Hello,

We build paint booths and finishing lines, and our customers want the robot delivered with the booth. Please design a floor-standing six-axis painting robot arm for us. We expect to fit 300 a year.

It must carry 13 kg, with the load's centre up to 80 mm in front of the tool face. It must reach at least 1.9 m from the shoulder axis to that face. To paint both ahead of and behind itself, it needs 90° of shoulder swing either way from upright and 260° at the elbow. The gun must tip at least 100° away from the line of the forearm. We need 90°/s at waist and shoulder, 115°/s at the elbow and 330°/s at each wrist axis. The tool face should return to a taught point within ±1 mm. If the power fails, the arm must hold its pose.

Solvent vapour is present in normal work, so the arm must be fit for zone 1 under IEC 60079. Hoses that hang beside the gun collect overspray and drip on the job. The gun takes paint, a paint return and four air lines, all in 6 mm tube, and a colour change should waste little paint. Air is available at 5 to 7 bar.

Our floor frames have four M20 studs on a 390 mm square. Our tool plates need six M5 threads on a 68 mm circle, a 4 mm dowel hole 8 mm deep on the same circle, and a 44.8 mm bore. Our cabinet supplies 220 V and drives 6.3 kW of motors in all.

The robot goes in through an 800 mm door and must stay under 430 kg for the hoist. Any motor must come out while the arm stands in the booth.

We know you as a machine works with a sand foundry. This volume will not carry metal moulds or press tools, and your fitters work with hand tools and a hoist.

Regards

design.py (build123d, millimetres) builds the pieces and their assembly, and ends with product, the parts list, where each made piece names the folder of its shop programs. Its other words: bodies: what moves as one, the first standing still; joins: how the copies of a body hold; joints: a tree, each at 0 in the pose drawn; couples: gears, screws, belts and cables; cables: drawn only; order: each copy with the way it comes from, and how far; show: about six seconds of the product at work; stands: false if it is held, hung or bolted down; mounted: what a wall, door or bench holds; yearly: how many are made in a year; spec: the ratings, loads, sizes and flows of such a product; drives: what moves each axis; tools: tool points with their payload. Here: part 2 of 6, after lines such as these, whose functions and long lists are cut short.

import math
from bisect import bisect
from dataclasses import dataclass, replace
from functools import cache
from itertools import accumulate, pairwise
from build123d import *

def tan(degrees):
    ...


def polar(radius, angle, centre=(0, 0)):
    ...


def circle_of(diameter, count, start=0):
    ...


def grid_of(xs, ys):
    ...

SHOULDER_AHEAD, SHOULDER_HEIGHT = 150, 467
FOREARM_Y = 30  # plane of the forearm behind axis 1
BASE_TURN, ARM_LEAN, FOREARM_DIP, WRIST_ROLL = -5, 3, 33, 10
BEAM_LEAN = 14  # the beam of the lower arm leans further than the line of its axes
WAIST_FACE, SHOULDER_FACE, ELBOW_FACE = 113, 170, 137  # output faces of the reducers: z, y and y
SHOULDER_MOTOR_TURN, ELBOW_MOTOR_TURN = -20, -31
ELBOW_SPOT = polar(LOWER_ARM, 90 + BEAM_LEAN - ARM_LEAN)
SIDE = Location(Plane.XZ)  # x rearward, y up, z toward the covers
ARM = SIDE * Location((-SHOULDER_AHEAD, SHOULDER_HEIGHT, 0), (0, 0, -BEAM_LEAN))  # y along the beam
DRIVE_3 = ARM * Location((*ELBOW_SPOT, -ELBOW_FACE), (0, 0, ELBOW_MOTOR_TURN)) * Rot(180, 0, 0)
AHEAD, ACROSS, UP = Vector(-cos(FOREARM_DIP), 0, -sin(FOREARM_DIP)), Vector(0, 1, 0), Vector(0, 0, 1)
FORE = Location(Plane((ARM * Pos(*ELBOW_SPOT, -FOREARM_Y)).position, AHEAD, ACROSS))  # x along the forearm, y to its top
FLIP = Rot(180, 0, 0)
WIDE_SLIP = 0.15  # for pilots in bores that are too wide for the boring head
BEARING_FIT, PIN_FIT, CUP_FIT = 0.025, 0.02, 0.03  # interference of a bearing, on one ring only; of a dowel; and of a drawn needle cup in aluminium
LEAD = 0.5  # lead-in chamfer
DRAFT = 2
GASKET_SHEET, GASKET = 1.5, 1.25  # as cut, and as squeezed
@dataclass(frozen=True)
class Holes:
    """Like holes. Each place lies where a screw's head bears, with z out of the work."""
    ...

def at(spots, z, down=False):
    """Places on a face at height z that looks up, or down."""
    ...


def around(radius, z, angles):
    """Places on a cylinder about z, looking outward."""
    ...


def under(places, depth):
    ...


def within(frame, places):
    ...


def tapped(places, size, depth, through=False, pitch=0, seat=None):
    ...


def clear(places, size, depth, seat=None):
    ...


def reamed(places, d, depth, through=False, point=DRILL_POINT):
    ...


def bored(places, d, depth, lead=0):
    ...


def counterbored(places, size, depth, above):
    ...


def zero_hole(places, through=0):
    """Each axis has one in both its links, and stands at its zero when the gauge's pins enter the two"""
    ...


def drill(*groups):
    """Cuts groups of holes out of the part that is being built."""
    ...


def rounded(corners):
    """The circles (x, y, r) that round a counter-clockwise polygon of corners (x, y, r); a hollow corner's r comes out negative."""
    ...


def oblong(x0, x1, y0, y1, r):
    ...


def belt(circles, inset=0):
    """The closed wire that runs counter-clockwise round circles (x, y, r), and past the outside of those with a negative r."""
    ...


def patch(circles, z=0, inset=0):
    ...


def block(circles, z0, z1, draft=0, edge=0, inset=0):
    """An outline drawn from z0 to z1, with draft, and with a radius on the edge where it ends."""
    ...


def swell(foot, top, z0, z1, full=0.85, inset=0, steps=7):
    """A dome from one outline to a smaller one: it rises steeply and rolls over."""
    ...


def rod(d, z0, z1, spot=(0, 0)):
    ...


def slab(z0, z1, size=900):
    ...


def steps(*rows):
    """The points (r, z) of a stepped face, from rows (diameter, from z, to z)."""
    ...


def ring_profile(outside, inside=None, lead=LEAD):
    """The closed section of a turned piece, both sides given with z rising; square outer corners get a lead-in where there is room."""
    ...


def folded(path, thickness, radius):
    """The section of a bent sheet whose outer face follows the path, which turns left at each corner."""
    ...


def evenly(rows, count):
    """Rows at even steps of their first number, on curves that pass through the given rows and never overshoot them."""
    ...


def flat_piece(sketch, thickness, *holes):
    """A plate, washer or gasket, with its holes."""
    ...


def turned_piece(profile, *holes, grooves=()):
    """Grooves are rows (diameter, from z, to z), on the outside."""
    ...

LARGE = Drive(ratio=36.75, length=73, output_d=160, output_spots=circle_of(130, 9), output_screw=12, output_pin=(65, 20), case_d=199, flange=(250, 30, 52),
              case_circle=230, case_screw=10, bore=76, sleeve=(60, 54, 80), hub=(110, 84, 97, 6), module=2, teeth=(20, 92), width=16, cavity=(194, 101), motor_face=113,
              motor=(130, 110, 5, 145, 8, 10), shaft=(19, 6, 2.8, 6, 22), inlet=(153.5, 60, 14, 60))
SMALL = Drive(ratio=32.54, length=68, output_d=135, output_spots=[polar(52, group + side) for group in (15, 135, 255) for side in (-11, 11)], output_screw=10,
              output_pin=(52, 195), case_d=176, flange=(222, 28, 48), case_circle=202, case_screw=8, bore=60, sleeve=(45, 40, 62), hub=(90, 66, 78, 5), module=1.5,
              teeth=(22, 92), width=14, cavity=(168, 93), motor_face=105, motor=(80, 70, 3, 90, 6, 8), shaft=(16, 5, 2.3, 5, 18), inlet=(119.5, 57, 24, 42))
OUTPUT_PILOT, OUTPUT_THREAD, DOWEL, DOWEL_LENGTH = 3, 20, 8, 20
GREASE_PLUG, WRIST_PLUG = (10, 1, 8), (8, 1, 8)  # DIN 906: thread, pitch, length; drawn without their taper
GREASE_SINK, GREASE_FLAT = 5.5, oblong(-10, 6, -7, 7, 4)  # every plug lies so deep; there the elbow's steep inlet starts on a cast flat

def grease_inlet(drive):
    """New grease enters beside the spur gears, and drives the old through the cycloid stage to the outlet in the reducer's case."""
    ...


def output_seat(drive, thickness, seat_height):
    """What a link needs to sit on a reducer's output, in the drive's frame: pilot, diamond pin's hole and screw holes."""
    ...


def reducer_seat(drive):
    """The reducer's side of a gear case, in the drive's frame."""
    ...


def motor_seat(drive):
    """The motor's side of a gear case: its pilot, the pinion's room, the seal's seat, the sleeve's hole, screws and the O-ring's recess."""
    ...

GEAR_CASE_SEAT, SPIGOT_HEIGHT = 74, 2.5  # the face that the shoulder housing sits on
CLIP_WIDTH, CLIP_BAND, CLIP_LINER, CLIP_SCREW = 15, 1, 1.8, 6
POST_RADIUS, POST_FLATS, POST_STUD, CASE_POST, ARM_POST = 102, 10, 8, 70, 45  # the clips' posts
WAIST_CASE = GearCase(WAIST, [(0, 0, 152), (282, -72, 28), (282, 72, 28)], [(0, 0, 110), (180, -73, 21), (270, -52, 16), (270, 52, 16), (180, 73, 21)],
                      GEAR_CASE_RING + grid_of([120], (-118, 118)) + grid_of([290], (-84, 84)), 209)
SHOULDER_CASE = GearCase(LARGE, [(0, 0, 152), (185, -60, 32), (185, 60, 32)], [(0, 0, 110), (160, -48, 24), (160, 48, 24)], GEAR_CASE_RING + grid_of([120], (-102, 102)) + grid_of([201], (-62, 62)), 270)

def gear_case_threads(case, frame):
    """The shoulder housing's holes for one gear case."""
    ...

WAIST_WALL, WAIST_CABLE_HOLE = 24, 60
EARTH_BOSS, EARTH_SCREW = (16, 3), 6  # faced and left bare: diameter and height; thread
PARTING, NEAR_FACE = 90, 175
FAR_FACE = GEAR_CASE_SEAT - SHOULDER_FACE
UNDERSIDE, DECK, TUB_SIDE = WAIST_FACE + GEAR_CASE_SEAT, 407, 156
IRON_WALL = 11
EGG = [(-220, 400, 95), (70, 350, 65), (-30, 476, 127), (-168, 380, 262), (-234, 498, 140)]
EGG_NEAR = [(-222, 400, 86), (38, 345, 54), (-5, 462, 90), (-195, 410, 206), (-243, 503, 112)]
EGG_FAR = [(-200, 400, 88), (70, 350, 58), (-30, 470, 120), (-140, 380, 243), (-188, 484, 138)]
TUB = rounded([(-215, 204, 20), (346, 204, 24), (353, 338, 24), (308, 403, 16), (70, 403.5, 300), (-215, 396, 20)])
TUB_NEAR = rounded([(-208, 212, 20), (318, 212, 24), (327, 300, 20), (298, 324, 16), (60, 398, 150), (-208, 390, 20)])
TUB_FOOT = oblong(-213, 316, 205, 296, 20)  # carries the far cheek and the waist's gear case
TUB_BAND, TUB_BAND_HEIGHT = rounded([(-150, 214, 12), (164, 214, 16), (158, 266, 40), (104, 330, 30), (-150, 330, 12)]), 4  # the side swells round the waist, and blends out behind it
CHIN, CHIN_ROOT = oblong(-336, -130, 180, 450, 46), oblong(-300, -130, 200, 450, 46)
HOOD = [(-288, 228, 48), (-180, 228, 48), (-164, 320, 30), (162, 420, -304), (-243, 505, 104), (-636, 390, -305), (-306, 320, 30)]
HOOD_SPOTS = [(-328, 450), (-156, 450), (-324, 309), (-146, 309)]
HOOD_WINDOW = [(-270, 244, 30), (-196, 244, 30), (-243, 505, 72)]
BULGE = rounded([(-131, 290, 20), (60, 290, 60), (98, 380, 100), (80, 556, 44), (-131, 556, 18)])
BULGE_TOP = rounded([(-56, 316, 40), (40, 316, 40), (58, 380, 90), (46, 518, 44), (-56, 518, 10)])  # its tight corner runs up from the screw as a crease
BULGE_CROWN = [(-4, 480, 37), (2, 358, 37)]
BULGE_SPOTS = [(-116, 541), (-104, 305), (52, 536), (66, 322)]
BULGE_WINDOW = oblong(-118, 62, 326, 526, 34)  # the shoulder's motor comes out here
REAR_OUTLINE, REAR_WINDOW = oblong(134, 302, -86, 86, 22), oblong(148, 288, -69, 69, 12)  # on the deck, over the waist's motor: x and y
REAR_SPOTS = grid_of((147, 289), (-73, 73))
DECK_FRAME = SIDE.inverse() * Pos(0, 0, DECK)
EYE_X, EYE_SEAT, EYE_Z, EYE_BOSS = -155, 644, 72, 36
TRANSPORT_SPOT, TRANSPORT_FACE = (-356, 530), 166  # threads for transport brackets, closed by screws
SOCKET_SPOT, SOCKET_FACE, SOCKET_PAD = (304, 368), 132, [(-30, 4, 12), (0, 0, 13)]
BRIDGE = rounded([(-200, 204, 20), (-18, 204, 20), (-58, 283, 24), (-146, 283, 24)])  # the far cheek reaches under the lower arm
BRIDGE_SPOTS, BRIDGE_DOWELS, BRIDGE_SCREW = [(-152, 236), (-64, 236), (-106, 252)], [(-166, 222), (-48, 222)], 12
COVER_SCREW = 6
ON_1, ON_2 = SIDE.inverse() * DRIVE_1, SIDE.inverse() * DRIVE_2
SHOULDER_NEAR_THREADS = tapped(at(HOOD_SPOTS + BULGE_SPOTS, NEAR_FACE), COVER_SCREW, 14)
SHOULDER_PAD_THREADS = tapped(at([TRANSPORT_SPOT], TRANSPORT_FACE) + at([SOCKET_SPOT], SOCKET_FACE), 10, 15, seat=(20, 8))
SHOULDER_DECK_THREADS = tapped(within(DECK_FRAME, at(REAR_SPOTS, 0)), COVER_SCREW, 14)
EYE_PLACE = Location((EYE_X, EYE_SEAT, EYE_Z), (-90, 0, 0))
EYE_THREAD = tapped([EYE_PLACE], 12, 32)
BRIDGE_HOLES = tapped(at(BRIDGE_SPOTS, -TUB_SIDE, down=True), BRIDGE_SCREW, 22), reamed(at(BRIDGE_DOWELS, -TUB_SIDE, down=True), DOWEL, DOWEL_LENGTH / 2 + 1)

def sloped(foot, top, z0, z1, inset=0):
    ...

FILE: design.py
def shoulder_outer(stock=0):
    with BuildPart() as outer:
        add(swell(EGG, EGG_NEAR, PARTING, NEAR_FACE - 4))
        add(sloped(EGG, EGG_FAR, PARTING, FAR_FACE + 4))
        add([sloped(TUB, TUB_NEAR, PARTING, TUB_SIDE), block(TUB_BAND, TUB_SIDE - 1, TUB_SIDE + TUB_BAND_HEIGHT, 60)])
        add(block(TUB, PARTING, FAR_FACE + 4, 1))
        add(block(TUB_FOOT, PARTING - 60, 4 - TUB_SIDE, 1))
        add(sloped(CHIN_ROOT, CHIN, PARTING, NEAR_FACE - 4))
        add([block(HOOD, NEAR_FACE - 14, NEAR_FACE + stock, DRAFT, inset=-1), block(BULGE, NEAR_FACE - 62, NEAR_FACE + stock, DRAFT, inset=-2.5)])
        add(ON_2 * block(SHOULDER_CASE.flange, GEAR_CASE_SEAT + 14, GEAR_CASE_SEAT - stock, DRAFT))
        add(ON_1 * block(WAIST_CASE.flange, GEAR_CASE_SEAT + 28, GEAR_CASE_SEAT - stock))
        add(DECK_FRAME * block(REAR_OUTLINE, -12, stock, inset=-1))
        add(block(BRIDGE, 20 - TUB_SIDE, -TUB_SIDE - stock, DRAFT, inset=6))
        add(EYE_PLACE * rod(EYE_BOSS, -14, stock))
        add([block([(*TRANSPORT_SPOT, 13)], PARTING, TRANSPORT_FACE + stock, 1), Pos(*SOCKET_SPOT) * block(SOCKET_PAD, PARTING, SOCKET_FACE + stock, DRAFT)])
    return outer.part


def shoulder_room():
    near, far, floor = NEAR_FACE - 19, FAR_FACE + 22, UNDERSIDE + 26
    with BuildPart() as room:
        add(swell(EGG, EGG_NEAR, PARTING, near, inset=IRON_WALL))
        add(sloped(EGG, EGG_FAR, PARTING, far, IRON_WALL))
        add(sloped(TUB, TUB_NEAR, PARTING, TUB_SIDE - IRON_WALL, IRON_WALL + 1))
        add(block(TUB, PARTING, FAR_FACE + 4 + IRON_WALL, 1, inset=IRON_WALL + 1))
        add(block(TUB_FOOT, PARTING - 60, 30 - TUB_SIDE, 1, inset=IRON_WALL + 2))
        add(sloped(CHIN_ROOT, CHIN, PARTING + IRON_WALL, near - 1, IRON_WALL + 5))
        add(EYE_PLACE * block([(0, 0, EYE_BOSS / 2 - 2)], 0, -46, 3, 5), mode=Mode.SUBTRACT)
        add(block([(*TRANSPORT_SPOT, 12)], TRANSPORT_FACE, TRANSPORT_FACE - 30, 3, 4), mode=Mode.SUBTRACT)
        add(block([(*SOCKET_SPOT, 12)], SOCKET_FACE, SOCKET_FACE - 26, 3, 4), mode=Mode.SUBTRACT)
        add([DECK_FRAME * block(REAR_OUTLINE, 0, -23, 3), ON_2 * block(SHOULDER_CASE.flange, GEAR_CASE_SEAT, GEAR_CASE_SEAT + 26, 3)], mode=Mode.SUBTRACT)
        add([block(HOOD_WINDOW, near - 20, NEAR_FACE + 3), block(BULGE_WINDOW, near - 20, NEAR_FACE + 3), DECK_FRAME * block(REAR_WINDOW, -30, 3)])
        add([frame * block(case.body, GEAR_CASE_SEAT - 3, GEAR_CASE_SEAT + 48, inset=-5) for case, frame in ((WAIST_CASE, ON_1), (SHOULDER_CASE, ON_2))])
    return room.part


def make_shoulder_housing():
    with BuildPart() as housing:
        add(shoulder_outer())
        add(shoulder_room(), mode=Mode.SUBTRACT)
        drill(*gear_case_threads(WAIST_CASE, ON_1), *gear_case_threads(SHOULDER_CASE, ON_2), SHOULDER_NEAR_THREADS, SHOULDER_PAD_THREADS, SHOULDER_DECK_THREADS, EYE_THREAD, *BRIDGE_HOLES)
    return housing.part


# ---------------------------------------------------------------- the shoulder's covers, each with its seat on z = 0
COVER_WALL, COVER_BOSS = 5, 22
HOOD_HEIGHT, HOOD_STEP, BULGE_HEIGHT, LID_HEIGHT = 46, 36, 58, 17
HOOD_CROWN = [(-288, 228, 40), (-180, 228, 40), (-164, 320, 22), (162, 420, -312), (-243, 502, 92), (-636, 390, -313), (-306, 320, 22)]
LID = [(-286, 230, 46), (-182, 230, 46), (-160, 280, 24), (-308, 280, 24)]
LID_EARS = [(*spot, 10) for spot in HOOD_SPOTS[2:]]
LID_OUTLINE = [*LID[:2], *LID_EARS[::-1]]
LID_WINDOW, LID_SPOTS = oblong(-296, -172, 212, 286, 12), grid_of((-270, -198), [204])  # two screws from inside the hood draw its lower end down
REAR_TOP, REAR_HEIGHT, REAR_PAD = oblong(140, 262, -72, 72, 20), 84, (216, 0, 30)
REAR_LUG, REAR_NICHES = 10, [[(x, y, 10), (x + math.copysign(22, x - REAR_PAD[0]), y + math.copysign(22, y), 30)] for x, y in REAR_SPOTS]  # its screws stand outside its wall
COVER_PLACE = SIDE * Pos(0, 0, NEAR_FACE + GASKET)
LID_PLACE = COVER_PLACE * Pos(0, 0, HOOD_HEIGHT + GASKET)
REAR_PLACE = SIDE * DECK_FRAME * Pos(0, 0, GASKET)
COVER_SEAT, BULGE_GRIP = 13.5, 20
HOOD_HOLES = [clear(at(HOOD_SPOTS[:2], HOOD_HEIGHT - 6), COVER_SCREW, HOOD_HEIGHT - 6, (COVER_SEAT, 7)), clear(at(HOOD_SPOTS[2:], HOOD_HEIGHT), COVER_SCREW, HOOD_HEIGHT)]
HOOD_LID_HOLES = clear(at(LID_SPOTS, HOOD_HEIGHT - COVER_WALL, down=True), 4, COVER_WALL)
LID_HOLES = clear(at(HOOD_SPOTS[2:], 5), COVER_SCREW, 5, (COVER_SEAT, LID_HEIGHT))
BULGE_HOLES = clear(at(BULGE_SPOTS, BULGE_GRIP), COVER_SCREW, BULGE_GRIP, (COVER_SEAT, 26))
REAR_HOLES = clear(at(REAR_SPOTS, 8), COVER_SCREW, 8, (COVER_SEAT, 3))
BOARD_SIZE, BOARD_CENTRE, BOARD_THICKNESS = (100, 60), (-234, 246), 1.6
BOARD_SPOTS = grid_of((-45, 45), (-25, 25))
CELL_SPOT, CELL_PEG, CELL_PEGS = (14, -13), 2.64, [(-23.25, 6), (23.25, -6)]  # Keystone 2460: its middle, and the holes for its pegs
BOARD_PLACE = Pos(*BOARD_CENTRE, 0) * FLIP
LID_THREADS = tapped(within(BOARD_PLACE, at(BOARD_SPOTS, 0)), 3, 8), tapped(at(LID_SPOTS, 0, down=True), 4, 8)


def seat_stock(outline, stock):
    return [block(outline, 0, -stock)] if stock else []


def bosses(spots, d, height, draft, stock):
    """A cover's screw bosses, which rise from its seat."""
    return [solid for spot in spots for solid in (block([(*spot, d / 2)], 0, height, draft), *seat_stock([(*spot, d / 2)], stock))]


def columns(spots, height):
    """Inside a cover, from its seat to its roof: they wall the screws' counterbores off from the purged room."""
    return [block([(*spot, COVER_BOSS / 2 + 0.5 + height * tan(1))], height, -2, 1) for spot in spots]


def hood_casting(stock=0):
    with BuildPart() as hood:
        add(block(HOOD, 0, HOOD_STEP, 3, 5))
        add(block(HOOD_CROWN, HOOD_STEP - 4, HOOD_HEIGHT, 3, 5))
        add(block(LID_OUTLINE, HOOD_STEP - 8, HOOD_HEIGHT + stock, 3, inset=1))
        add(block(HOOD, -3, HOOD_STEP - COVER_WALL, 3, 4, COVER_WALL), mode=Mode.SUBTRACT)
        add(block(HOOD_CROWN, HOOD_STEP - 12, HOOD_HEIGHT - COVER_WALL, 3, 3, COVER_WALL + 1), mode=Mode.SUBTRACT)
        add(block(LID_WINDOW, HOOD_STEP, HOOD_HEIGHT + 4, 3), mode=Mode.SUBTRACT)
        add(bosses(HOOD_SPOTS, 20, HOOD_HEIGHT - 3, 1, stock))
        add(rim_stock(HOOD, COVER_WALL, stock))
    return hood.part


def rim_stock(outline, wall, stock):
    """Machining stock under a cover's rim."""
    return [Solid.extrude(Face(belt(outline), [belt(outline, wall + 0.2)]), (0, 0, -stock))] if stock else []


def make_cable_hood():
    with BuildPart() as hood:
        add(hood_casting())
        drill(*HOOD_HOLES, HOOD_LID_HOLES)
    return hood.part


def lid_casting(stock=0):
    with BuildPart() as lid:
        add(block(LID, 0, LID_HEIGHT, 4, 6))
        add(block(LID_OUTLINE, 0, 7, 3, inset=-0.5))
        add(seat_stock(LID_OUTLINE, stock))
        add(block(LID, -3, LID_HEIGHT - COVER_WALL, 4, 3, 7), mode=Mode.SUBTRACT)
        add([block([(place.position.X, place.position.Y, 5)], LID_HEIGHT - 3, -stock, 3) for holes in LID_THREADS for place in holes.places])
    return lid.part


def make_battery_lid():
    with BuildPart() as lid:
        add(lid_casting())
        drill(LID_HOLES, *LID_THREADS)
    return lid.part


def bulge_casting(stock=0):
    with BuildPart() as cover:
        add([swell(BULGE, BULGE_TOP, 0, BULGE_HEIGHT, 0.55), block(BULGE_CROWN, BULGE_HEIGHT - 1, BULGE_HEIGHT + 2, 45, 3)])
        add(swell(BULGE, BULGE_TOP, -1, BULGE_HEIGHT - COVER_WALL, 0.55, COVER_WALL + 1.5) - columns(BULGE_SPOTS, BULGE_HEIGHT), mode=Mode.SUBTRACT)
        add(bosses(BULGE_SPOTS, COVER_BOSS, BULGE_GRIP + 2, 3, stock))
        add(rim_stock(BULGE, COVER_WALL + 1.5, stock))
    return cover.part


def make_side_cover():
    with BuildPart() as cover:
        add(bulge_casting())
        drill(BULGE_HOLES)
    return cover.part


def rear_casting(stock=0):
    with BuildPart() as cover:
        add(sloped(REAR_OUTLINE, REAR_TOP, 0, REAR_HEIGHT))
        fillet(faces().sort_by(Axis.Z)[-1].edges(), 14)
        add(block([REAR_PAD], REAR_HEIGHT - 2, REAR_HEIGHT + 3, 10))
        add([block(niche, REAR_HEIGHT + 1, REAR_LUG, 1.5) for niche in REAR_NICHES], mode=Mode.SUBTRACT)
        with BuildPart(mode=Mode.SUBTRACT):
            add(sloped(REAR_OUTLINE, REAR_TOP, -1, REAR_HEIGHT - COVER_WALL, COVER_WALL + 0.5))
            fillet(faces().sort_by(Axis.Z)[-1].edges(), 9)
            add([block(niche, REAR_HEIGHT, -2, 1.5, inset=-COVER_WALL) for niche in REAR_NICHES], mode=Mode.SUBTRACT)
        add(bosses(REAR_SPOTS, COVER_BOSS, REAR_LUG - 1, 3, stock))
        add(rim_stock(REAR_OUTLINE, COVER_WALL + 0.5, stock))
    return cover.part


def make_rear_cover():
    with BuildPart() as cover:
        add(rear_casting())
        drill(REAR_HOLES)
    return cover.part


def gasket_sketch(outline, window):
    return Face(belt(outline), [belt(window)])


def make_gasket(outline, window, spots=(), screw=0, sheet=GASKET_SHEET):
    return flat_piece(gasket_sketch(outline, window), sheet, *([clear(at(spots, sheet), screw, sheet)] if spots else []))


def make_battery_board():
    with BuildPart() as board:
        with BuildSketch():
            Rectangle(*BOARD_SIZE)
            with Locations(*BOARD_SPOTS):
                Circle(1.6, mode=Mode.SUBTRACT)
            with Locations(CELL_SPOT), Locations(*CELL_PEGS):
                Circle(CELL_PEG / 2, mode=Mode.SUBTRACT)
        extrude(amount=BOARD_THICKNESS)
    return board.part


# ---------------------------------------------------------------- far cheek, in the frame SIDE
CHEEK = [(-140, 268, 66), (-60, 268, 66), (96, 476, 110), (-20, 428, 198), (-200, 488, 108)]
CHEEK_EDGE, CHEEK_BACK, CHEEK_WALL, CHEEK_ROUND = -350, -386, 7, 2
CHEEK_RIBS = [(0, 330), (16, 300), (95, 135), (150, 140), (200, 135), (-32, 290)]  # angle, length from axis 2
CHEEK_CROSS_RIBS = [((56, 614), (165, 467)), ((38, 620), (38, 588))]  # from and to
CHEEK_BEARING, CHEEK_BOSS = (60, 95, 18), 124  # 6012
BRIDGE_WALL = 16
SHOULDER_SPOT = (-SHOULDER_AHEAD, SHOULDER_HEIGHT)
CHEEK_FLOAT = 2  # the bearing's outer ring slides in its seat, which is so much deeper: the reducer alone holds the arm endwise
CHEEK_SEAT = bored(at([SHOULDER_SPOT], CHEEK_EDGE), CHEEK_BEARING[1], CHEEK_BEARING[2] + CHEEK_FLOAT, 1)
SHOULDER_ZERO, ZERO_BOSS = (119, 70), 10  # radius and angle from axis 2; the boss's radius
CHEEK_ZERO = zero_hole(at([polar(*SHOULDER_ZERO, SHOULDER_SPOT)], CHEEK_BACK, down=True), CHEEK_EDGE - CHEEK_BACK - 4)
# The second lifting eye, behind the lower arm. With the shoulder 17 forward and the elbow at -36, the robot hangs level from a spreader bar on both eyes
CHEEK_EYE_PLACE = Location((-60, 626, (CHEEK_EDGE + CHEEK_BACK) / 2), (-90, 0, 0))
CHEEK_EYE_PAD = oblong(CHEEK_EYE_PLACE.position.X - 22, CHEEK_EYE_PLACE.position.X + 22, CHEEK_EYE_PLACE.position.Y - 40, CHEEK_EYE_PLACE.position.Y + 2.5, 4)
CHEEK_EYE_THREAD = tapped([CHEEK_EYE_PLACE], 12, 24)
CHEEK_HOLES = clear(at(BRIDGE_SPOTS, -TUB_SIDE - BRIDGE_WALL, down=True), BRIDGE_SCREW, BRIDGE_WALL, (22, 4)), reamed(at(BRIDGE_DOWELS, -TUB_SIDE), DOWEL - PIN_FIT, DOWEL_LENGTH / 2)


def cheek_outer(stock=0):
    web = CHEEK_BACK + CHEEK_WALL
    with BuildPart() as cheek:
        add(block(CHEEK, CHEEK_BACK, CHEEK_EDGE, DRAFT, CHEEK_ROUND))
        add(block(CHEEK, CHEEK_EDGE + 1, web, 3, 4, CHEEK_WALL + 1), mode=Mode.SUBTRACT)
        for ends in [(SHOULDER_SPOT, polar(length + 60, angle, SHOULDER_SPOT)) for angle, length in CHEEK_RIBS] + CHEEK_CROSS_RIBS:
            with BuildPart():
                add(block([(*end, 4.5) for end in ends], web - 1, CHEEK_EDGE - 4, 3))
                add(block(CHEEK, CHEEK_BACK, CHEEK_EDGE, inset=4), mode=Mode.INTERSECT)
        add([block([(*SHOULDER_SPOT, CHEEK_BOSS / 2)], web - 1, CHEEK_EDGE + stock, 3), block([(*polar(*SHOULDER_ZERO, SHOULDER_SPOT), ZERO_BOSS)], web - 1, CHEEK_EDGE - 4, 3)])
        add(block([(*SHOULDER_SPOT, CHEEK_BEARING[1] / 2 - 4)], CHEEK_EDGE + 4, web + 2, 3, 3), mode=Mode.SUBTRACT)
        add([block(BRIDGE, CHEEK_BACK, -TUB_SIDE + stock, 1), block(CHEEK_EYE_PAD, CHEEK_BACK, CHEEK_EDGE, 1)])
        add(CHEEK_EYE_PLACE * slab(stock, 10, 60), mode=Mode.SUBTRACT)
    return cheek.part


def cheek_room():
    return block(BRIDGE, CHEEK_BACK - 1, -TUB_SIDE - BRIDGE_WALL - 2, 1, 3, CHEEK_WALL)


def make_far_cheek():
    with BuildPart() as cheek:
        add(cheek_outer())
        add(cheek_room(), mode=Mode.SUBTRACT)
        drill(CHEEK_SEAT, *CHEEK_HOLES, CHEEK_ZERO, CHEEK_EYE_THREAD)
    return cheek.part


# ---------------------------------------------------------------- lower arm, in the frame ARM
ARM_NEAR, ARM_PARTING, ARM_FAR, ARM_EDGE = -206, -266, -326, 14
ARM_WALL, HUB_WALL = 7, 24
ARM_REAR, ARM_FRONT, HEAD_RADIUS = 50, -205, 122
ON_ARM_2, ON_ARM_3 = Pos(0, 0, -SHOULDER_FACE), ARM.inverse() * DRIVE_3
MOTOR_SPOT = polar(SMALL.offset, ELBOW_MOTOR_TURN, ELBOW_SPOT)
ARM_OUTLINE = [(0, 0, 108), (ARM_REAR + 150, 200, -150), (ARM_REAR - 100, 790, 100), (*MOTOR_SPOT, 96), (*ELBOW_SPOT, HEAD_RADIUS), (ARM_FRONT - 60, 790, -60), (ARM_FRONT + 80, 190, 80)]
ARM_SEATS = ARM_FAR - 4  # the far side's machined faces
HUB_BOSS, HUB_OPENING, HUB_PAD, TRUNNION_SPOTS = 94, 160, 101, circle_of(180, 6)
MOTOR_PAD, MOTOR_OPENING = [(0, 0, 88), (SMALL.offset, 0, 84)], [(0, 0, 66), (SMALL.offset, 0, 62)]  # in the drive's frame
MOTOR_COVER_SPOTS = [polar(80, angle) for angle in (95, 180, 265)] + [polar(76, angle, (SMALL.offset, 0)) for angle in (-75, 0, 75)]
MOTOR_COVER_SEAT, MOTOR_COVER_HEIGHT, MOTOR_COVER_FLANGE = -ARM_SEATS - ELBOW_FACE, 78, 7
PANEL_BACK, SHEET = ARM_NEAR + 4, 2
CAP_ROWS, CAP_COLUMNS = (531, 783), (-172, 18)
PANEL_SPOTS, ISLAND_SPOTS, ISLAND_FEED = grid_of((-150, 10), [215]), grid_of([-95], (590, 720)), (-18, 642)
FEED_HOLE = 24  # for the leads of the valve island
PANEL_BOND = (-30, 735)  # under the valve box
PAD_SPOTS = grid_of(CAP_COLUMNS, CAP_ROWS) + PANEL_SPOTS + ISLAND_SPOTS + [PANEL_BOND]
GUIDE_FACE, GUIDE_ROWS, GUIDE_SCREW_PITCH = ARM_REAR + 8, (420, 695), 76
GUIDE_FRAME = Location(Plane((GUIDE_FACE, 0, ARM_PARTING), (0, 1, 0), (1, 0, 0)))  # x along the beam, z rearward
GUIDE_PAD = oblong(-20, 20, -48, 48, 10)
GUIDE_SPOTS = grid_of(GUIDE_ROWS, (-GUIDE_SCREW_PITCH / 2, GUIDE_SCREW_PITCH / 2))
SKIRT_FACE, SKIRT_SPOTS = -218, grid_of((226, 246, 348), [0])  # the panel's skirt is screwed to two pads on the front edge
SKIRT_FRAME = Location(Plane((SKIRT_FACE + SHEET, 0, ARM_PARTING), (0, 1, 0), (-1, 0, 0)))
SKIRT_PADS = [[(*spot, 9) for spot in spots] for spots in (SKIRT_SPOTS[:2], SKIRT_SPOTS[2:])]
ARM_HUB_SEAT = [holes.moved(ON_ARM_2) for holes in output_seat(LARGE, HUB_WALL, 4)]
ARM_CABLE_HOLE = bored(at([(0, 0)], -SHOULDER_FACE), WAIST_CABLE_HOLE, HUB_WALL + 4, 2)
ARM_TRUNNION_HOLES = bored(at([(0, 0)], ARM_SEATS, down=True), HUB_OPENING, 23, 1), tapped(at(TRUNNION_SPOTS, ARM_SEATS, down=True), 8, 14)
ARM_REDUCER_SEAT, ARM_MOTOR_SEAT = ([holes.moved(ON_ARM_3) for holes in seat(SMALL)] for seat in (reducer_seat, motor_seat))
ARM_COVER_THREADS = tapped(within(ON_ARM_3, at(MOTOR_COVER_SPOTS, MOTOR_COVER_SEAT)), 5, 10)
ARM_PANEL_HOLES = tapped(at(PAD_SPOTS, PANEL_BACK), 6, 13, True), Holes(at([ISLAND_FEED], PANEL_BACK), FEED_HOLE, 13, through=True)
ARM_GUIDE_THREADS = tapped(within(GUIDE_FRAME, at(GUIDE_SPOTS, 0)), 8, 22, True)
ARM_SKIRT_THREADS = tapped(within(SKIRT_FRAME, at(SKIRT_SPOTS, 0)), 6, 12)
ARM_POST_THREAD = tapped(at([polar(72, 60)], -SHOULDER_FACE - HUB_WALL, down=True), CLIP_SCREW, POST_STUD + 2, seat=(16, 6))
ARM_ZERO_SPOT, ELBOW_ZERO_ANGLE = polar(SHOULDER_ZERO[0], SHOULDER_ZERO[1] + BEAM_LEAN - ARM_LEAN), 150
ARM_ZERO = zero_hole(at([ARM_ZERO_SPOT], ARM_SEATS, down=True) + within(ON_ARM_3, around(HEAD_RADIUS - 4.5, SMALL.flange[2] + 8, [ELBOW_ZERO_ANGLE])))
ARM_GREASE_INLET = [holes.moved(ON_ARM_3) for holes in grease_inlet(SMALL)]


def grease_flat():
    """A notch in the head's rim, drafted toward the reducer: its floor lies square to the grease inlet, so that the drill starts true."""
    floor = ARM_GREASE_INLET[0].places[0] * Pos(0, 0, -GREASE_SINK)
    return Solid.make_loft([floor * belt(GREASE_FLAT), Pos(0, 0, 30) * floor * belt(GREASE_FLAT, -3)], ruled=True)


def arm_outer(stock=0):
    with BuildPart() as arm:
        add([block(ARM_OUTLINE, ARM_PARTING, side, DRAFT, ARM_EDGE) for side in (ARM_NEAR, ARM_FAR)])
        add(block([(0, 0, HUB_BOSS)], ARM_NEAR - 6, OUTPUT_PILOT - SHOULDER_FACE + stock, DRAFT))
        add(block([(*ELBOW_SPOT, HEAD_RADIUS - 4)], ARM_NEAR - 16, -ELBOW_FACE - SMALL.flange[2] + stock, DRAFT))
        add([block([(0, 0, HUB_PAD)], ARM_FAR + 16, ARM_SEATS - stock, DRAFT), block([(*ARM_ZERO_SPOT, ZERO_BOSS)], ARM_FAR + 4, ARM_SEATS, 3)])
        add(ON_ARM_3 * block(MOTOR_PAD, MOTOR_COVER_SEAT - 16, MOTOR_COVER_SEAT + stock, DRAFT, inset=-1))
        add([block([(*spot, 13)], ARM_NEAR - 4, PANEL_BACK + stock, 3) for spot in PAD_SPOTS])
        for row in GUIDE_ROWS:
            add(GUIDE_FRAME * Pos(row, 0, 0) * block(GUIDE_PAD, -14, stock))
        add([SKIRT_FRAME * block(pad, -14, stock) for pad in SKIRT_PADS])
        add(ON_ARM_3 * block([(0, 0, SMALL.cavity[0] / 2)], SMALL.flange[2] - 4, SMALL.cavity[1], DRAFT, 4), mode=Mode.SUBTRACT)
        add(within(ON_ARM_3, SMALL.bosses))
        add(grease_flat(), mode=Mode.SUBTRACT)
    return arm.part


def arm_room(stock=0):
    with BuildPart() as room:
        add([block(ARM_OUTLINE, ARM_PARTING, side, DRAFT, ARM_EDGE - ARM_WALL, ARM_WALL) for side in (ARM_NEAR - ARM_WALL, ARM_FAR + ARM_WALL)])
        add(ON_ARM_3 * block([(0, 0, 100), (SMALL.offset, 0, 50)], SMALL.flange[2], SMALL.motor_face - 2, 3, 3), mode=Mode.SUBTRACT)
        add(ON_ARM_3 * block(MOTOR_OPENING, SMALL.motor_face - 20, SMALL.motor_face + stock, 3, inset=4), mode=Mode.SUBTRACT)
        add(block([(0, 0, HUB_PAD - 2)], ARM_SEATS, ARM_SEATS + 22, 3), mode=Mode.SUBTRACT)
        add(ON_ARM_3 * block(MOTOR_PAD, MOTOR_COVER_SEAT, MOTOR_COVER_SEAT - 17, 3), mode=Mode.SUBTRACT)
        add(block([(0, 0, HUB_BOSS - 12)], ARM_NEAR - 12, -SHOULDER_FACE - HUB_WALL - 2, 3, 4))
        add([rod(HUB_OPENING - 6, ARM_SEATS + 30, ARM_SEATS - 3), ON_ARM_3 * block(MOTOR_OPENING, MOTOR_COVER_SEAT - 30, MOTOR_COVER_SEAT + 3)])
    return room.part


def make_lower_arm():
    with BuildPart() as arm:
        add(arm_outer())
        add(arm_room(), mode=Mode.SUBTRACT)
        drill(*ARM_HUB_SEAT, ARM_CABLE_HOLE, *ARM_TRUNNION_HOLES, *ARM_REDUCER_SEAT, *ARM_MOTOR_SEAT, ARM_COVER_THREADS, *ARM_PANEL_HOLES, ARM_GUIDE_THREADS, ARM_SKIRT_THREADS,
              ARM_POST_THREAD, ARM_ZERO, *ARM_GREASE_INLET)
    return arm.part


TRUNNION_PLACE, TRUNNION_FLANGE = ARM * Pos(0, 0, ARM_SEATS) * FLIP, 8
JOURNAL = ARM_SEATS - CHEEK_EDGE
TRUNNION = ring_profile(steps((HUB_OPENING - WIDE_SLIP, -4, 0), (2 * HUB_PAD - 3, 0, TRUNNION_FLANGE), (70, TRUNNION_FLANGE, JOURNAL), (CHEEK_BEARING[0] + BEARING_FIT, JOURNAL, JOURNAL + CHEEK_BEARING[2] + 6)), lead=1)
CIRCLIP, CIRCLIP_BACK, CIRCLIP_LUG, CIRCLIP_GAP, CIRCLIP_EYE = 2, 5.8, (5, 7.4), 6.3, 2.5  # DIN 471 60 x 2
TRUNNION_GROOVE = (57, JOURNAL + CHEEK_BEARING[2], JOURNAL + CHEEK_BEARING[2] + 2.15)
TRUNNION_HOLES = clear(at(TRUNNION_SPOTS, TRUNNION_FLANGE), 8, TRUNNION_FLANGE)
MOTOR_COVER_PLACE = DRIVE_3 * Pos(0, 0, MOTOR_COVER_SEAT + GASKET)
MOTOR_COVER_HOLES = clear(at(MOTOR_COVER_SPOTS, MOTOR_COVER_FLANGE - 1), 5, MOTOR_COVER_FLANGE - 1, (10, 2))


def make_trunnion():
    return turned_piece(TRUNNION, TRUNNION_HOLES, grooves=[TRUNNION_GROOVE])


def motor_cover_casting(stock=0):
    with BuildPart() as cover:
        add(block(MOTOR_PAD, 0, MOTOR_COVER_FLANGE, 3))
        add(block(MOTOR_OPENING, 2, MOTOR_COVER_HEIGHT, DRAFT, 14, -COVER_WALL - 1))
        add(seat_stock(MOTOR_PAD, stock))
        add(block(MOTOR_OPENING, -3, MOTOR_COVER_HEIGHT - COVER_WALL, DRAFT, 9, -1), mode=Mode.SUBTRACT)
    return cover.part


def make_elbow_motor_cover():
    with BuildPart() as cover:
        add(motor_cover_casting())
        drill(MOTOR_COVER_HOLES)
    return cover.part


# ---------------------------------------------------------------- panel, valve box and hose guide on the lower arm
PANEL_EDGE, PANEL_SKIRT = SKIRT_FACE + 22, (160, 522)
# The upper front corner is cut away round the head of the arm
PANEL_FACE = [(PANEL_EDGE, PANEL_SKIRT[0]), (-140, 68), (-88, 60), (-30, 104), (52, 104), (52, 335), (66, 335), (66, 400), (56, 400), (56, 820), (-30, 906), (-82, 906), (-150, 856), (-186, 850), (-186, 815), (PANEL_EDGE, 815)]
PANEL_PATH = [(PANEL_EDGE + 20, SHEET), (PANEL_EDGE - 4, SHEET), (SKIRT_FACE, -16), (SKIRT_FACE, -86)]  # x and z of the skirt's outer face
PANEL_PLACE = ARM * Pos(0, 0, PANEL_BACK)
PANEL_HOLES = clear(at(PAD_SPOTS, SHEET), 6, SHEET), Holes(at([ISLAND_FEED], SHEET), 30, SHEET, through=True)
SKIRT_HOLES = clear(within(Pos(0, 0, -PANEL_BACK) * SKIRT_FRAME, at(SKIRT_SPOTS, SHEET)), 6, SHEET)
BEND_RADIUS = 2


def make_panel():
    with BuildPart() as panel:
        with BuildSketch():
            Polygon(*PANEL_FACE, align=None)
        extrude(amount=SHEET)
        extrude(Plane.XZ.offset(-PANEL_SKIRT[0]) * folded(PANEL_PATH, SHEET, BEND_RADIUS), PANEL_SKIRT[1] - PANEL_SKIRT[0], dir=ACROSS)
        drill(*PANEL_HOLES, SKIRT_HOLES)
    return panel.part


BOX_MIDDLE, BOX_WIDTH, BOX_DEPTH, BOX_GAP = -95, 210, 38, 1
CAP_LENGTH, CAP_WIDTH, CAP_TONGUE, CAP_TONGUE_SPOTS = 246, 32, 14, (-70, 70)
CAP_MIDDLE, CAP_GRIP, CAP_ROUNDS = sum(CAP_COLUMNS) / 2 - 10, 28, {1: 4, -1: 12}
CAP_TONGUE_WIDTH, CAP_CORNER = 164, 8
LIMITER = {6: 8, 8: 10}  # steel sleeves take the screws' force in the acetal blocks: thread and hole
BOX_LENGTH = CAP_ROWS[1] - CAP_ROWS[0] - CAP_WIDTH - 0.4
BOX_PLACE = PANEL_PLACE * Pos(BOX_MIDDLE, sum(CAP_ROWS) / 2, SHEET)
BOX_PATH = [(BOX_WIDTH / 2, BOX_GAP), (BOX_WIDTH / 2, BOX_DEPTH), (-BOX_WIDTH / 2, BOX_DEPTH), (-BOX_WIDTH / 2, BOX_GAP)]
BOX_HOLES = clear(at(grid_of(CAP_TONGUE_SPOTS, [side * (BOX_LENGTH / 2 + 0.2 - CAP_TONGUE / 2) for side in (-1, 1)]), BOX_DEPTH), 4, SHEET)
BOX_PORTS = [side * 18 for side in range(-4, 5)]  # breathing holes along the front wall
BOX_PORT, BOX_PORT_HEIGHT = 6, 18

BOX_VENT = Holes(at([(-90, 97)], BOX_DEPTH), BOX_PORT, SHEET, through=True)
BOX_BOND = clear([Location(Plane((BOX_WIDTH / 2, 78, BOX_PORT_HEIGHT), -ACROSS, (1, 0, 0)))], EARTH_SCREW, SHEET)  # box and guide cover sit on acetal, so each has a bonding lead


def make_valve_box():
    with BuildPart() as box:
        extrude(Plane.XZ * folded(BOX_PATH, SHEET, BEND_RADIUS), BOX_LENGTH / 2, both=True)
        drill(BOX_HOLES, BOX_VENT, BOX_BOND, Holes([Location((-BOX_WIDTH / 2, y, BOX_PORT_HEIGHT), (0, -90, 0)) for y in BOX_PORTS], BOX_PORT, SHEET, through=True))
    return box.part


def cap_body(side):
    """A box end, whose tongue points up the arm (1) or down it (-1)."""
    return oblong(CAP_MIDDLE - CAP_LENGTH / 2, CAP_MIDDLE + CAP_LENGTH / 2, -CAP_WIDTH / 2, CAP_WIDTH / 2, CAP_ROUNDS[side])


def cap_footprint(side):
    """The outline of body and tongue together."""
    x0, x1, u0, u1 = CAP_MIDDLE - CAP_LENGTH / 2, CAP_MIDDLE + CAP_LENGTH / 2, BOX_MIDDLE - CAP_TONGUE_WIDTH / 2, BOX_MIDDLE + CAP_TONGUE_WIDTH / 2
    edge, end, r = CAP_WIDTH / 2, CAP_WIDTH / 2 + CAP_TONGUE, CAP_ROUNDS[side]
    corners = [(x0, -edge, r), (x1, -edge, r), (x1, edge, r), (u1, edge, CAP_CORNER), (u1, end, 4), (u0, end, 4), (u0, edge, CAP_CORNER), (x0, edge, r)]
    return rounded([(x, side * y, radius) for x, y, radius in corners][::side])


def cap_holes(side):
    return (Holes(at(grid_of(CAP_COLUMNS, [0]), CAP_GRIP), LIMITER[6], CAP_GRIP, through=True, seat=(11, BOX_DEPTH + 2 - CAP_GRIP)),
            tapped(at([(BOX_MIDDLE + x, side * (CAP_WIDTH + CAP_TONGUE) / 2) for x in CAP_TONGUE_SPOTS], BOX_DEPTH - SHEET), 4, 12))


def make_box_end(side):
    with BuildPart() as cap:
        extrude(patch(cap_footprint(side)), BOX_DEPTH - SHEET)
        extrude(patch(cap_body(side)), BOX_DEPTH + 2)
        drill(*cap_holes(side))
    return cap.part


GUIDE_PLATE, GUIDE_PLATE_ENDS, GUIDE_WIDTH = 6, (380, 735), 108
GUIDE_DEPTH, GUIDE_THICKNESS, GUIDE_ROUND, GUIDE_AXIS, GUIDE_BORE, GUIDE_GRIP = 128, 60, 28, 80, 52, 62
GUIDE_COVER_ENDS, GUIDE_COVER_GAP = (430, 715), 1
GUIDE_PLATE_OUTLINE = oblong(*GUIDE_PLATE_ENDS, -GUIDE_WIDTH / 2 - 6, GUIDE_WIDTH / 2 + 6, 6)
GUIDE_PLATE_HOLES = clear(at(GUIDE_SPOTS, GUIDE_PLATE), 8, GUIDE_PLATE)
GUIDE_BOND_ROW = 500
GUIDE_PLATE_BOND = tapped(at([(GUIDE_BOND_ROW, -15)], GUIDE_PLATE), EARTH_SCREW, GUIDE_PLATE, True)
GUIDE_OUTLINE = rounded([(-GUIDE_WIDTH / 2, 0, 3), (GUIDE_WIDTH / 2, 0, 3), (GUIDE_WIDTH / 2, GUIDE_DEPTH, GUIDE_ROUND), (-GUIDE_WIDTH / 2, GUIDE_DEPTH, GUIDE_ROUND)])
GUIDE_PLACES = [ARM * GUIDE_FRAME * Location(Plane((row - side * GUIDE_THICKNESS / 2, 0, GUIDE_PLATE), (0, side, 0), (side, 0, 0))) for row, side in zip(GUIDE_ROWS, (1, -1))]
GUIDE_COVER_INSET = 9
GUIDE_HOLES = (Holes([Location((side * GUIDE_SCREW_PITCH / 2, GUIDE_GRIP, GUIDE_THICKNESS / 2), (-90, 0, 0)) for side in (-1, 1)], LIMITER[8], GUIDE_GRIP, through=True, seat=(15, GUIDE_DEPTH - GUIDE_GRIP)),
               tapped([Location((0, GUIDE_DEPTH, GUIDE_THICKNESS - GUIDE_COVER_INSET), (-90, 0, 0))], 5, 14))
GUIDE_HOSE_HOLE = bored(at([(0, GUIDE_AXIS)], GUIDE_THICKNESS), GUIDE_BORE, GUIDE_THICKNESS, 2)
GUIDE_COVER_HALF, GUIDE_COVER_RADIUS = GUIDE_WIDTH / 2 + SHEET + 0.5, 20
GUIDE_COVER_PATH = [(GUIDE_COVER_HALF, GUIDE_COVER_GAP), (GUIDE_COVER_HALF, GUIDE_DEPTH + SHEET), (-GUIDE_COVER_HALF, GUIDE_DEPTH + SHEET), (-GUIDE_COVER_HALF, GUIDE_COVER_GAP)]
GUIDE_COVER_PLACE = ARM * GUIDE_FRAME * Location((0, 0, GUIDE_PLATE), (0, 0, -90))
GUIDE_COVER_HOLES = clear(at([(0, row + side * (GUIDE_THICKNESS / 2 - GUIDE_COVER_INSET)) for row, side in zip(GUIDE_ROWS, (1, -1))], GUIDE_DEPTH + SHEET), 5, SHEET)
GUIDE_COVER_BOND = clear([Location(Plane((GUIDE_COVER_HALF, GUIDE_BOND_ROW, 30), ACROSS, (1, 0, 0)))], EARTH_SCREW, SHEET)


def make_guide_plate():
    return flat_piece(patch(GUIDE_PLATE_OUTLINE), GUIDE_PLATE, GUIDE_PLATE_HOLES, GUIDE_PLATE_BOND)


def make_hose_guide():
    return flat_piece(patch(GUIDE_OUTLINE), GUIDE_THICKNESS, GUIDE_HOSE_HOLE, *GUIDE_HOLES)


def make_guide_cover():
    with BuildPart() as cover:
        extrude(Plane.XZ.offset(-GUIDE_COVER_ENDS[0]) * folded(GUIDE_COVER_PATH, SHEET, GUIDE_COVER_RADIUS), GUIDE_COVER_ENDS[1] - GUIDE_COVER_ENDS[0], dir=ACROSS)
        drill(GUIDE_COVER_HOLES, GUIDE_COVER_BOND)
    return cover.part


# ---------------------------------------------------------------- elbow housing, in the frame FORE
ELBOW_WALL = 6
# along the forearm: top, top at the near side, crease, keel, half width, half width of the keel
ELBOW_ROWS = [(-110, 62, 46, -70, -100, 89, 54), (-20, 66, 49, -78, -108, 89, 52), (50, 78, 62, -82, -114, 89, 50), (110, 90, 84, -56, -93, 89, 43), (150, 88, 86, -40, -87, 89, 41),
              (205, 67, 67, -34, -87, 88, 41), (260, 56, 56, -36, -73, 76, 37), (330, 53, 53, -42, -63, 64, 34)]
JOINT, JOINT_FLANGE = 325, 14  # where the forearm is bolted on
JOINT_OUTLINE, JOINT_SPOTS, JOINT_DOWELS = oblong(-69, 69, -66, 58, 12), grid_of((-57, 57), (-54, 46)), [(-61, -34), (61, -34)]
JOINT_OPENING = rounded([(0, -62, 16), (62, -8, 18), (52, 45, 20), (-52, 45, 20), (-62, -8, 18)])
JOINT_BOSS = (20, 32)  # inside the elbow housing a boss backs each of the forearm's threads: diameter, and length from the joint
JOINT_FRAME = Location(Plane((JOINT, 0, 0), (0, 0, -1), (1, 0, 0)))  # z along the forearm, y to its top
BACK_AT, BACK_LEAN, BACK_SLANT = -24, 14, 26
BACK_FRAME = Location(Plane((BACK_AT, 0, 0), Vector(-tan(BACK_SLANT), 0, 1), Vector(-1, -tan(BACK_LEAN), -tan(BACK_SLANT))))
BACK_OUTLINE = rounded([(-69, -117, 10), (47, -110, 10), (91, -80, 8), (105, 66, 27), (8, 69, 150), (-94, 53, 28), (-108, -85, 8)])
BACK_WINDOW = rounded([(-56, -97, 12), (36, -92, 12), (74, -58, 12), (82, 54, 40), (-76, 42, 34), (-86, -72, 12)])  # of its gasket
BACK_SPOTS, BACK_THICKNESS = [(-88, 33), (91, 44), (-64, -106), (42, -100), (-93, -35), (84, -45)], 4
EAR_SPOT, EAR_RADIUS, EAR_FACE, EAR_BORE, EAR_COVER = (90, -79), 41, -96, 52, 4
EAR_SPOTS = circle_of(66, 4, -3)
EAR_ROOM, EAR_FLOOR, EAR_RIM = 70, -47, 14  # behind its tapped rim the ear is cored out to an even wall
CAP_FRAME = Location((72, 87, -6), (0, 0, 13)) * Rot(-90, 0, 0)
CAP_OUTLINE, CAP_WINDOW, CAP_SPOTS = oblong(-54, 54, -54, 54, 24), oblong(-35, 35, -35, 35, 22), grid_of((-40, 40), (-40, 40))
CAP_HEIGHT, CAP_PAD = 14, oblong(-40, 20, -28, 28, 12)
PIVOT_BOSS, PIVOT_WALL, PIVOT_HOLE = 76, 20, 46
ON_ELBOW = Pos(0, 0, ELBOW_FACE - FOREARM_Y)
PORT, PORT_DEPTH, PORT_FACE = 42, 7, -92  # the key reaches the two front screws of axis 3 through this capped port
SHAFT_CIRCLE, SHAFT_ANGLES = 44, (-24, 204, 90)  # axes 4, 5 and 6, in the frame NEST; so spread, their square motors stand 1.9 apart
SHAFT_SPOTS = [polar(SHAFT_CIRCLE, -angle) for angle in SHAFT_ANGLES]  # the same in the frame of the joint
MOTOR_PLATE_AT, MOTOR_PLATE, BULKHEAD = 190, 10, (204, 214)
MOTOR_PLATE_SPOTS, MOTOR_PLATE_DOWELS = [(0, 46), (-48, -44), (48, -44)], [(-38, -44), (38, -44)]
PLATE_BOSSES, PLATE_BOSS = [(0, 46), (-44, -44), (44, -44)], 23  # spot faced parallel to the forearm's joint
JOINT_PIN, CROSS_PIN, FACE_PIN = (6, 16), (5, 20), (4, 10)  # dowels of the forearm and the wrist
MOTOR_PLATE_FRAME = JOINT_FRAME * Pos(0, 0, MOTOR_PLATE_AT - JOINT)
BULKHEAD_OPENING = [(*SHAFT_SPOTS[2], 16), (*SHAFT_SPOTS[0], 16), (*PLATE_BOSSES[0], -PLATE_BOSS / 2 - 8), (*SHAFT_SPOTS[1], 16)]
PLATE_GAP = BULKHEAD[0] - MOTOR_PLATE_AT - MOTOR_PLATE  # a foam gasket fills the gap, and the purged room ends here
ELBOW_SEAT = [holes.moved(ON_ELBOW) for holes in output_seat(SMALL, PIVOT_WALL, 30)]
PORT_SPOT = tuple(sum(pair) / 2 for pair in zip(*SMALL.output_spots[:2]))
ELBOW_CABLE_HOLE = bored(within(ON_ELBOW, at([(0, 0)], 0)), PIVOT_HOLE, PIVOT_WALL + 6, 2)
ELBOW_PORT = bored(at([PORT_SPOT], PORT_FACE, down=True), PORT, 12, LEAD)
ELBOW_EAR_THREADS = tapped(at([(EAR_SPOT[0] + x, EAR_SPOT[1] + y) for x, y in EAR_SPOTS], EAR_FACE, down=True), 4, 9)
ELBOW_BACK_THREADS = tapped(within(BACK_FRAME, at(BACK_SPOTS, 0)), 5, 9)
ELBOW_CAP_THREADS = tapped(within(CAP_FRAME, at(CAP_SPOTS, 0)), 4, 10)
ELBOW_JOINT_HOLES = tapped(within(JOINT_FRAME, at(JOINT_SPOTS, 0)), 8, JOINT_FLANGE + 3), reamed(within(JOINT_FRAME, at(JOINT_DOWELS, 0)), JOINT_PIN[0] - PIN_FIT, JOINT_PIN[1] / 2)
ELBOW_PLATE_THREADS = tapped(within(MOTOR_PLATE_FRAME, at(MOTOR_PLATE_SPOTS, MOTOR_PLATE, down=True)), 8, BULKHEAD[1] - MOTOR_PLATE_AT - MOTOR_PLATE + 1, True)
ELBOW_PLATE_SEATS = within(MOTOR_PLATE_FRAME, at(PLATE_BOSSES, MOTOR_PLATE, down=True))
ELBOW_PLATE_DOWELS = reamed(within(MOTOR_PLATE_FRAME, at(MOTOR_PLATE_DOWELS, MOTOR_PLATE, down=True)), CROSS_PIN[0] - PIN_FIT, CROSS_PIN[1] / 2)
ELBOW_ZERO = zero_hole(within(FORE.inverse() * DRIVE_3, around(PIVOT_BOSS - 1, -5, [ELBOW_ZERO_ANGLE - FOREARM_DIP - ARM_LEAN])))
GAUGE_PORT = tapped([Location(Plane((151, -56.5, -74), z_dir=(1, -6, -6)))], WRIST_PLUG[0], ELBOW_WALL + 2, True, WRIST_PLUG[1])  # under the crease: the purge pressure is tried here


def elbow_loft(inset=0, start=-110, end=330):
    sections = []
    for x, top, near, crease, keel, half, sole in evenly(ELBOW_ROWS, 12):
        corners = [(0, keel - 1.5, 150), (sole, keel, 10), (half, crease, 8), (half, near, 28), (0, top + 3, 150), (-half, top, 28), (-half, crease, 8), (-sole, keel, 10)]
        sections.append(JOINT_FRAME * Pos(0, 0, x - JOINT) * belt(rounded(corners), inset))
    return Solid.make_loft(sections) & JOINT_FRAME * slab(start - JOINT, end - JOINT)


def elbow_outer(stock=0):
    with BuildPart() as housing:
        add(elbow_loft(0, -105, JOINT - 4))
        add(JOINT_FRAME * block(JOINT_OUTLINE, -JOINT_FLANGE, stock))
        add(ON_ELBOW * block([(0, 0, PIVOT_BOSS)], -34, OUTPUT_PILOT + stock, DRAFT))
        add(block([(*EAR_SPOT, EAR_RADIUS + 2)], -40, EAR_FACE - stock, DRAFT))
        add(block([(*PORT_SPOT, PORT / 2 + 6)], -84, PORT_FACE - stock, 3))
        add(CAP_FRAME * block(CAP_OUTLINE, -24, stock, inset=-1))
        add(BACK_FRAME * slab(stock, 200), mode=Mode.SUBTRACT)
    return housing.part


def elbow_room(stock=0):
    with BuildPart() as room:
        add([elbow_loft(ELBOW_WALL, -105, BULKHEAD[0]), elbow_loft(ELBOW_WALL, BULKHEAD[1], JOINT - JOINT_FLANGE)])
        add(JOINT_FRAME * block(BULKHEAD_OPENING, BULKHEAD[0] - JOINT - 2, BULKHEAD[1] - JOINT + 2))
        add(JOINT_FRAME * block(JOINT_OPENING, -JOINT_FLANGE - 6, 3))
        add([place * block([(0, 0, PLATE_BOSS / 2)], -PLATE_GAP - 2, stock, 3) for place in ELBOW_PLATE_SEATS], mode=Mode.SUBTRACT)
        add([place * block([(0, 0, 6)], 4, -14, 0, 3) for place in ELBOW_BACK_THREADS.places], mode=Mode.SUBTRACT)
        add([JOINT_FRAME * block([(*spot, JOINT_BOSS[0] / 2)], 0, -JOINT_BOSS[1], 0, 3) for spot in JOINT_SPOTS], mode=Mode.SUBTRACT)
        add(CAP_FRAME * block(CAP_OUTLINE, 0, -15, 3), mode=Mode.SUBTRACT)
        add([CAP_FRAME * block(CAP_WINDOW, -30, 3), rod(EAR_BORE, EAR_FLOOR, EAR_FACE - 3, EAR_SPOT)])
        add(rod(EAR_ROOM, EAR_FLOOR, EAR_FACE + EAR_RIM, EAR_SPOT))
        add(BACK_FRAME * slab(3 + stock, 200), mode=Mode.SUBTRACT)
    return room.part


def make_elbow_housing():
    with BuildPart() as housing:
        add(elbow_outer())
        add(elbow_room(), mode=Mode.SUBTRACT)
        drill(*ELBOW_SEAT, ELBOW_CABLE_HOLE, ELBOW_PORT, ELBOW_EAR_THREADS, ELBOW_BACK_THREADS, ELBOW_CAP_THREADS, *ELBOW_JOINT_HOLES, ELBOW_PLATE_THREADS, ELBOW_PLATE_DOWELS, ELBOW_ZERO, GAUGE_PORT)
    return housing.part


BACK_HOLES = clear(at(BACK_SPOTS, BACK_THICKNESS), 5, BACK_THICKNESS)
BACK_PLACE, CAP_PLACE, EAR_PLACE = (FORE * frame * Pos(0, 0, GASKET) for frame in (BACK_FRAME, CAP_FRAME, Pos(*EAR_SPOT, EAR_FACE) * FLIP))
EAR_COVER_SPOTS = [(x, -y) for x, y in EAR_SPOTS]
EAR_HOLES = clear(at(EAR_COVER_SPOTS, EAR_COVER), 4, EAR_COVER)
CAP_HOLES = clear(at(CAP_SPOTS, CAP_HEIGHT - 6), 4, CAP_HEIGHT - 6, (8.5, 7))


def make_back_cover():
    return flat_piece(patch(BACK_OUTLINE), BACK_THICKNESS, BACK_HOLES)


def make_round_cover():
    return flat_piece(patch([(0, 0, EAR_RADIUS - 1)]), EAR_COVER, EAR_HOLES)


def cap_casting(stock=0):
    with BuildPart() as cap:
        add(block(CAP_OUTLINE, 0, CAP_HEIGHT, 10, 7))
        add(block(CAP_PAD, CAP_HEIGHT - 4, CAP_HEIGHT + 5, 10, 2))
        add(seat_stock(CAP_OUTLINE, stock))
        add(block(CAP_WINDOW, -3, CAP_HEIGHT - COVER_WALL, 5, 4, -8), mode=Mode.SUBTRACT)
    return cap.part


def make_elbow_cap():
    with BuildPart() as cap:
        add(cap_casting())
        drill(CAP_HOLES)
    return cap.part


# ---------------------------------------------------------------- wrist motors and drive shafts
GEARBOX, GEARBOX_LENGTH, GEARBOX_PILOT, GEARBOX_CIRCLE, WRIST_MOTOR = 60, 55, 40, 52, 105
GEARBOX_RATIOS = (12, 8, 5)  # the bend motor also follows roll, and the flange motor both: so geared, all three axes reach 330 degrees/s together
WRIST_MOTOR_FLANGE, WRIST_MOTOR_CIRCLE, WRIST_MOTOR_SCREW, GEARBOX_ADAPTER = 7, 70, 4, 18  # a 60 frame: the motor comes screwed to its gearbox's square adapter
HEX, HEX_LENGTH, SHAFT_TUBE, SHAFT_ENDS, SHAFT_SOCKET = 10, 20, (16, 3), (216, 852.5), 32
HEX_PLAY, HEX_SOCKET, HEX_MOUTH = 0.05, 10.02, 13  # the play lets a hexagon enter; the clamp then draws the slit socket shut on it
HEX_STAGGER, HEX_POINT = 4, 2.5  # the pinions' pointed hexagons differ so much in length, and enter one after the other
SHAFT_LENGTH, SLIT, SLIT_LENGTH = SHAFT_ENDS[1] - SHAFT_ENDS[0], 2, 38
SHAFT_MOUTHS = Holes([FLIP, Pos(0, 0, SHAFT_LENGTH)], SHAFT_TUBE[0] - 2 * SHAFT_TUBE[1], 3, through=True, sink=HEX_MOUTH)
CLAMP, CLAMP_LENGTH, CLAMP_SCREW_X, CLAMP_SEAT = 27, 18, 10.5, 4
CLAMP_TURNS, CLAMP_FLIPS = (39, -39, 6), (180, 0, 0)  # so turned, the clamps show their screws through the forearm's front hose slot
SHAFT_CLAMP = ring_profile(steps((CLAMP, 0, CLAMP_LENGTH)), steps((SHAFT_TUBE[0], 0, CLAMP_LENGTH)))
CLAMP_HOLES = counterbored([Location((CLAMP_SCREW_X, CLAMP_SEAT, part * CLAMP_LENGTH), (-90, 0, 0)) for part in (0.25, 0.75)], 3, CLAMP_SEAT, 8)
CLAMP_THREADS = tapped(under(CLAMP_HOLES.places, CLAMP_SEAT + SLIT / 2), 3, 10, True)
MOTOR_PLATE_OUTLINE = [(*SHAFT_SPOTS[2], 32), (*MOTOR_PLATE_SPOTS[2], 10), (*SHAFT_SPOTS[0], 32), (*MOTOR_PLATE_SPOTS[0], 10), (*SHAFT_SPOTS[1], 32), (*MOTOR_PLATE_SPOTS[1], 10)]
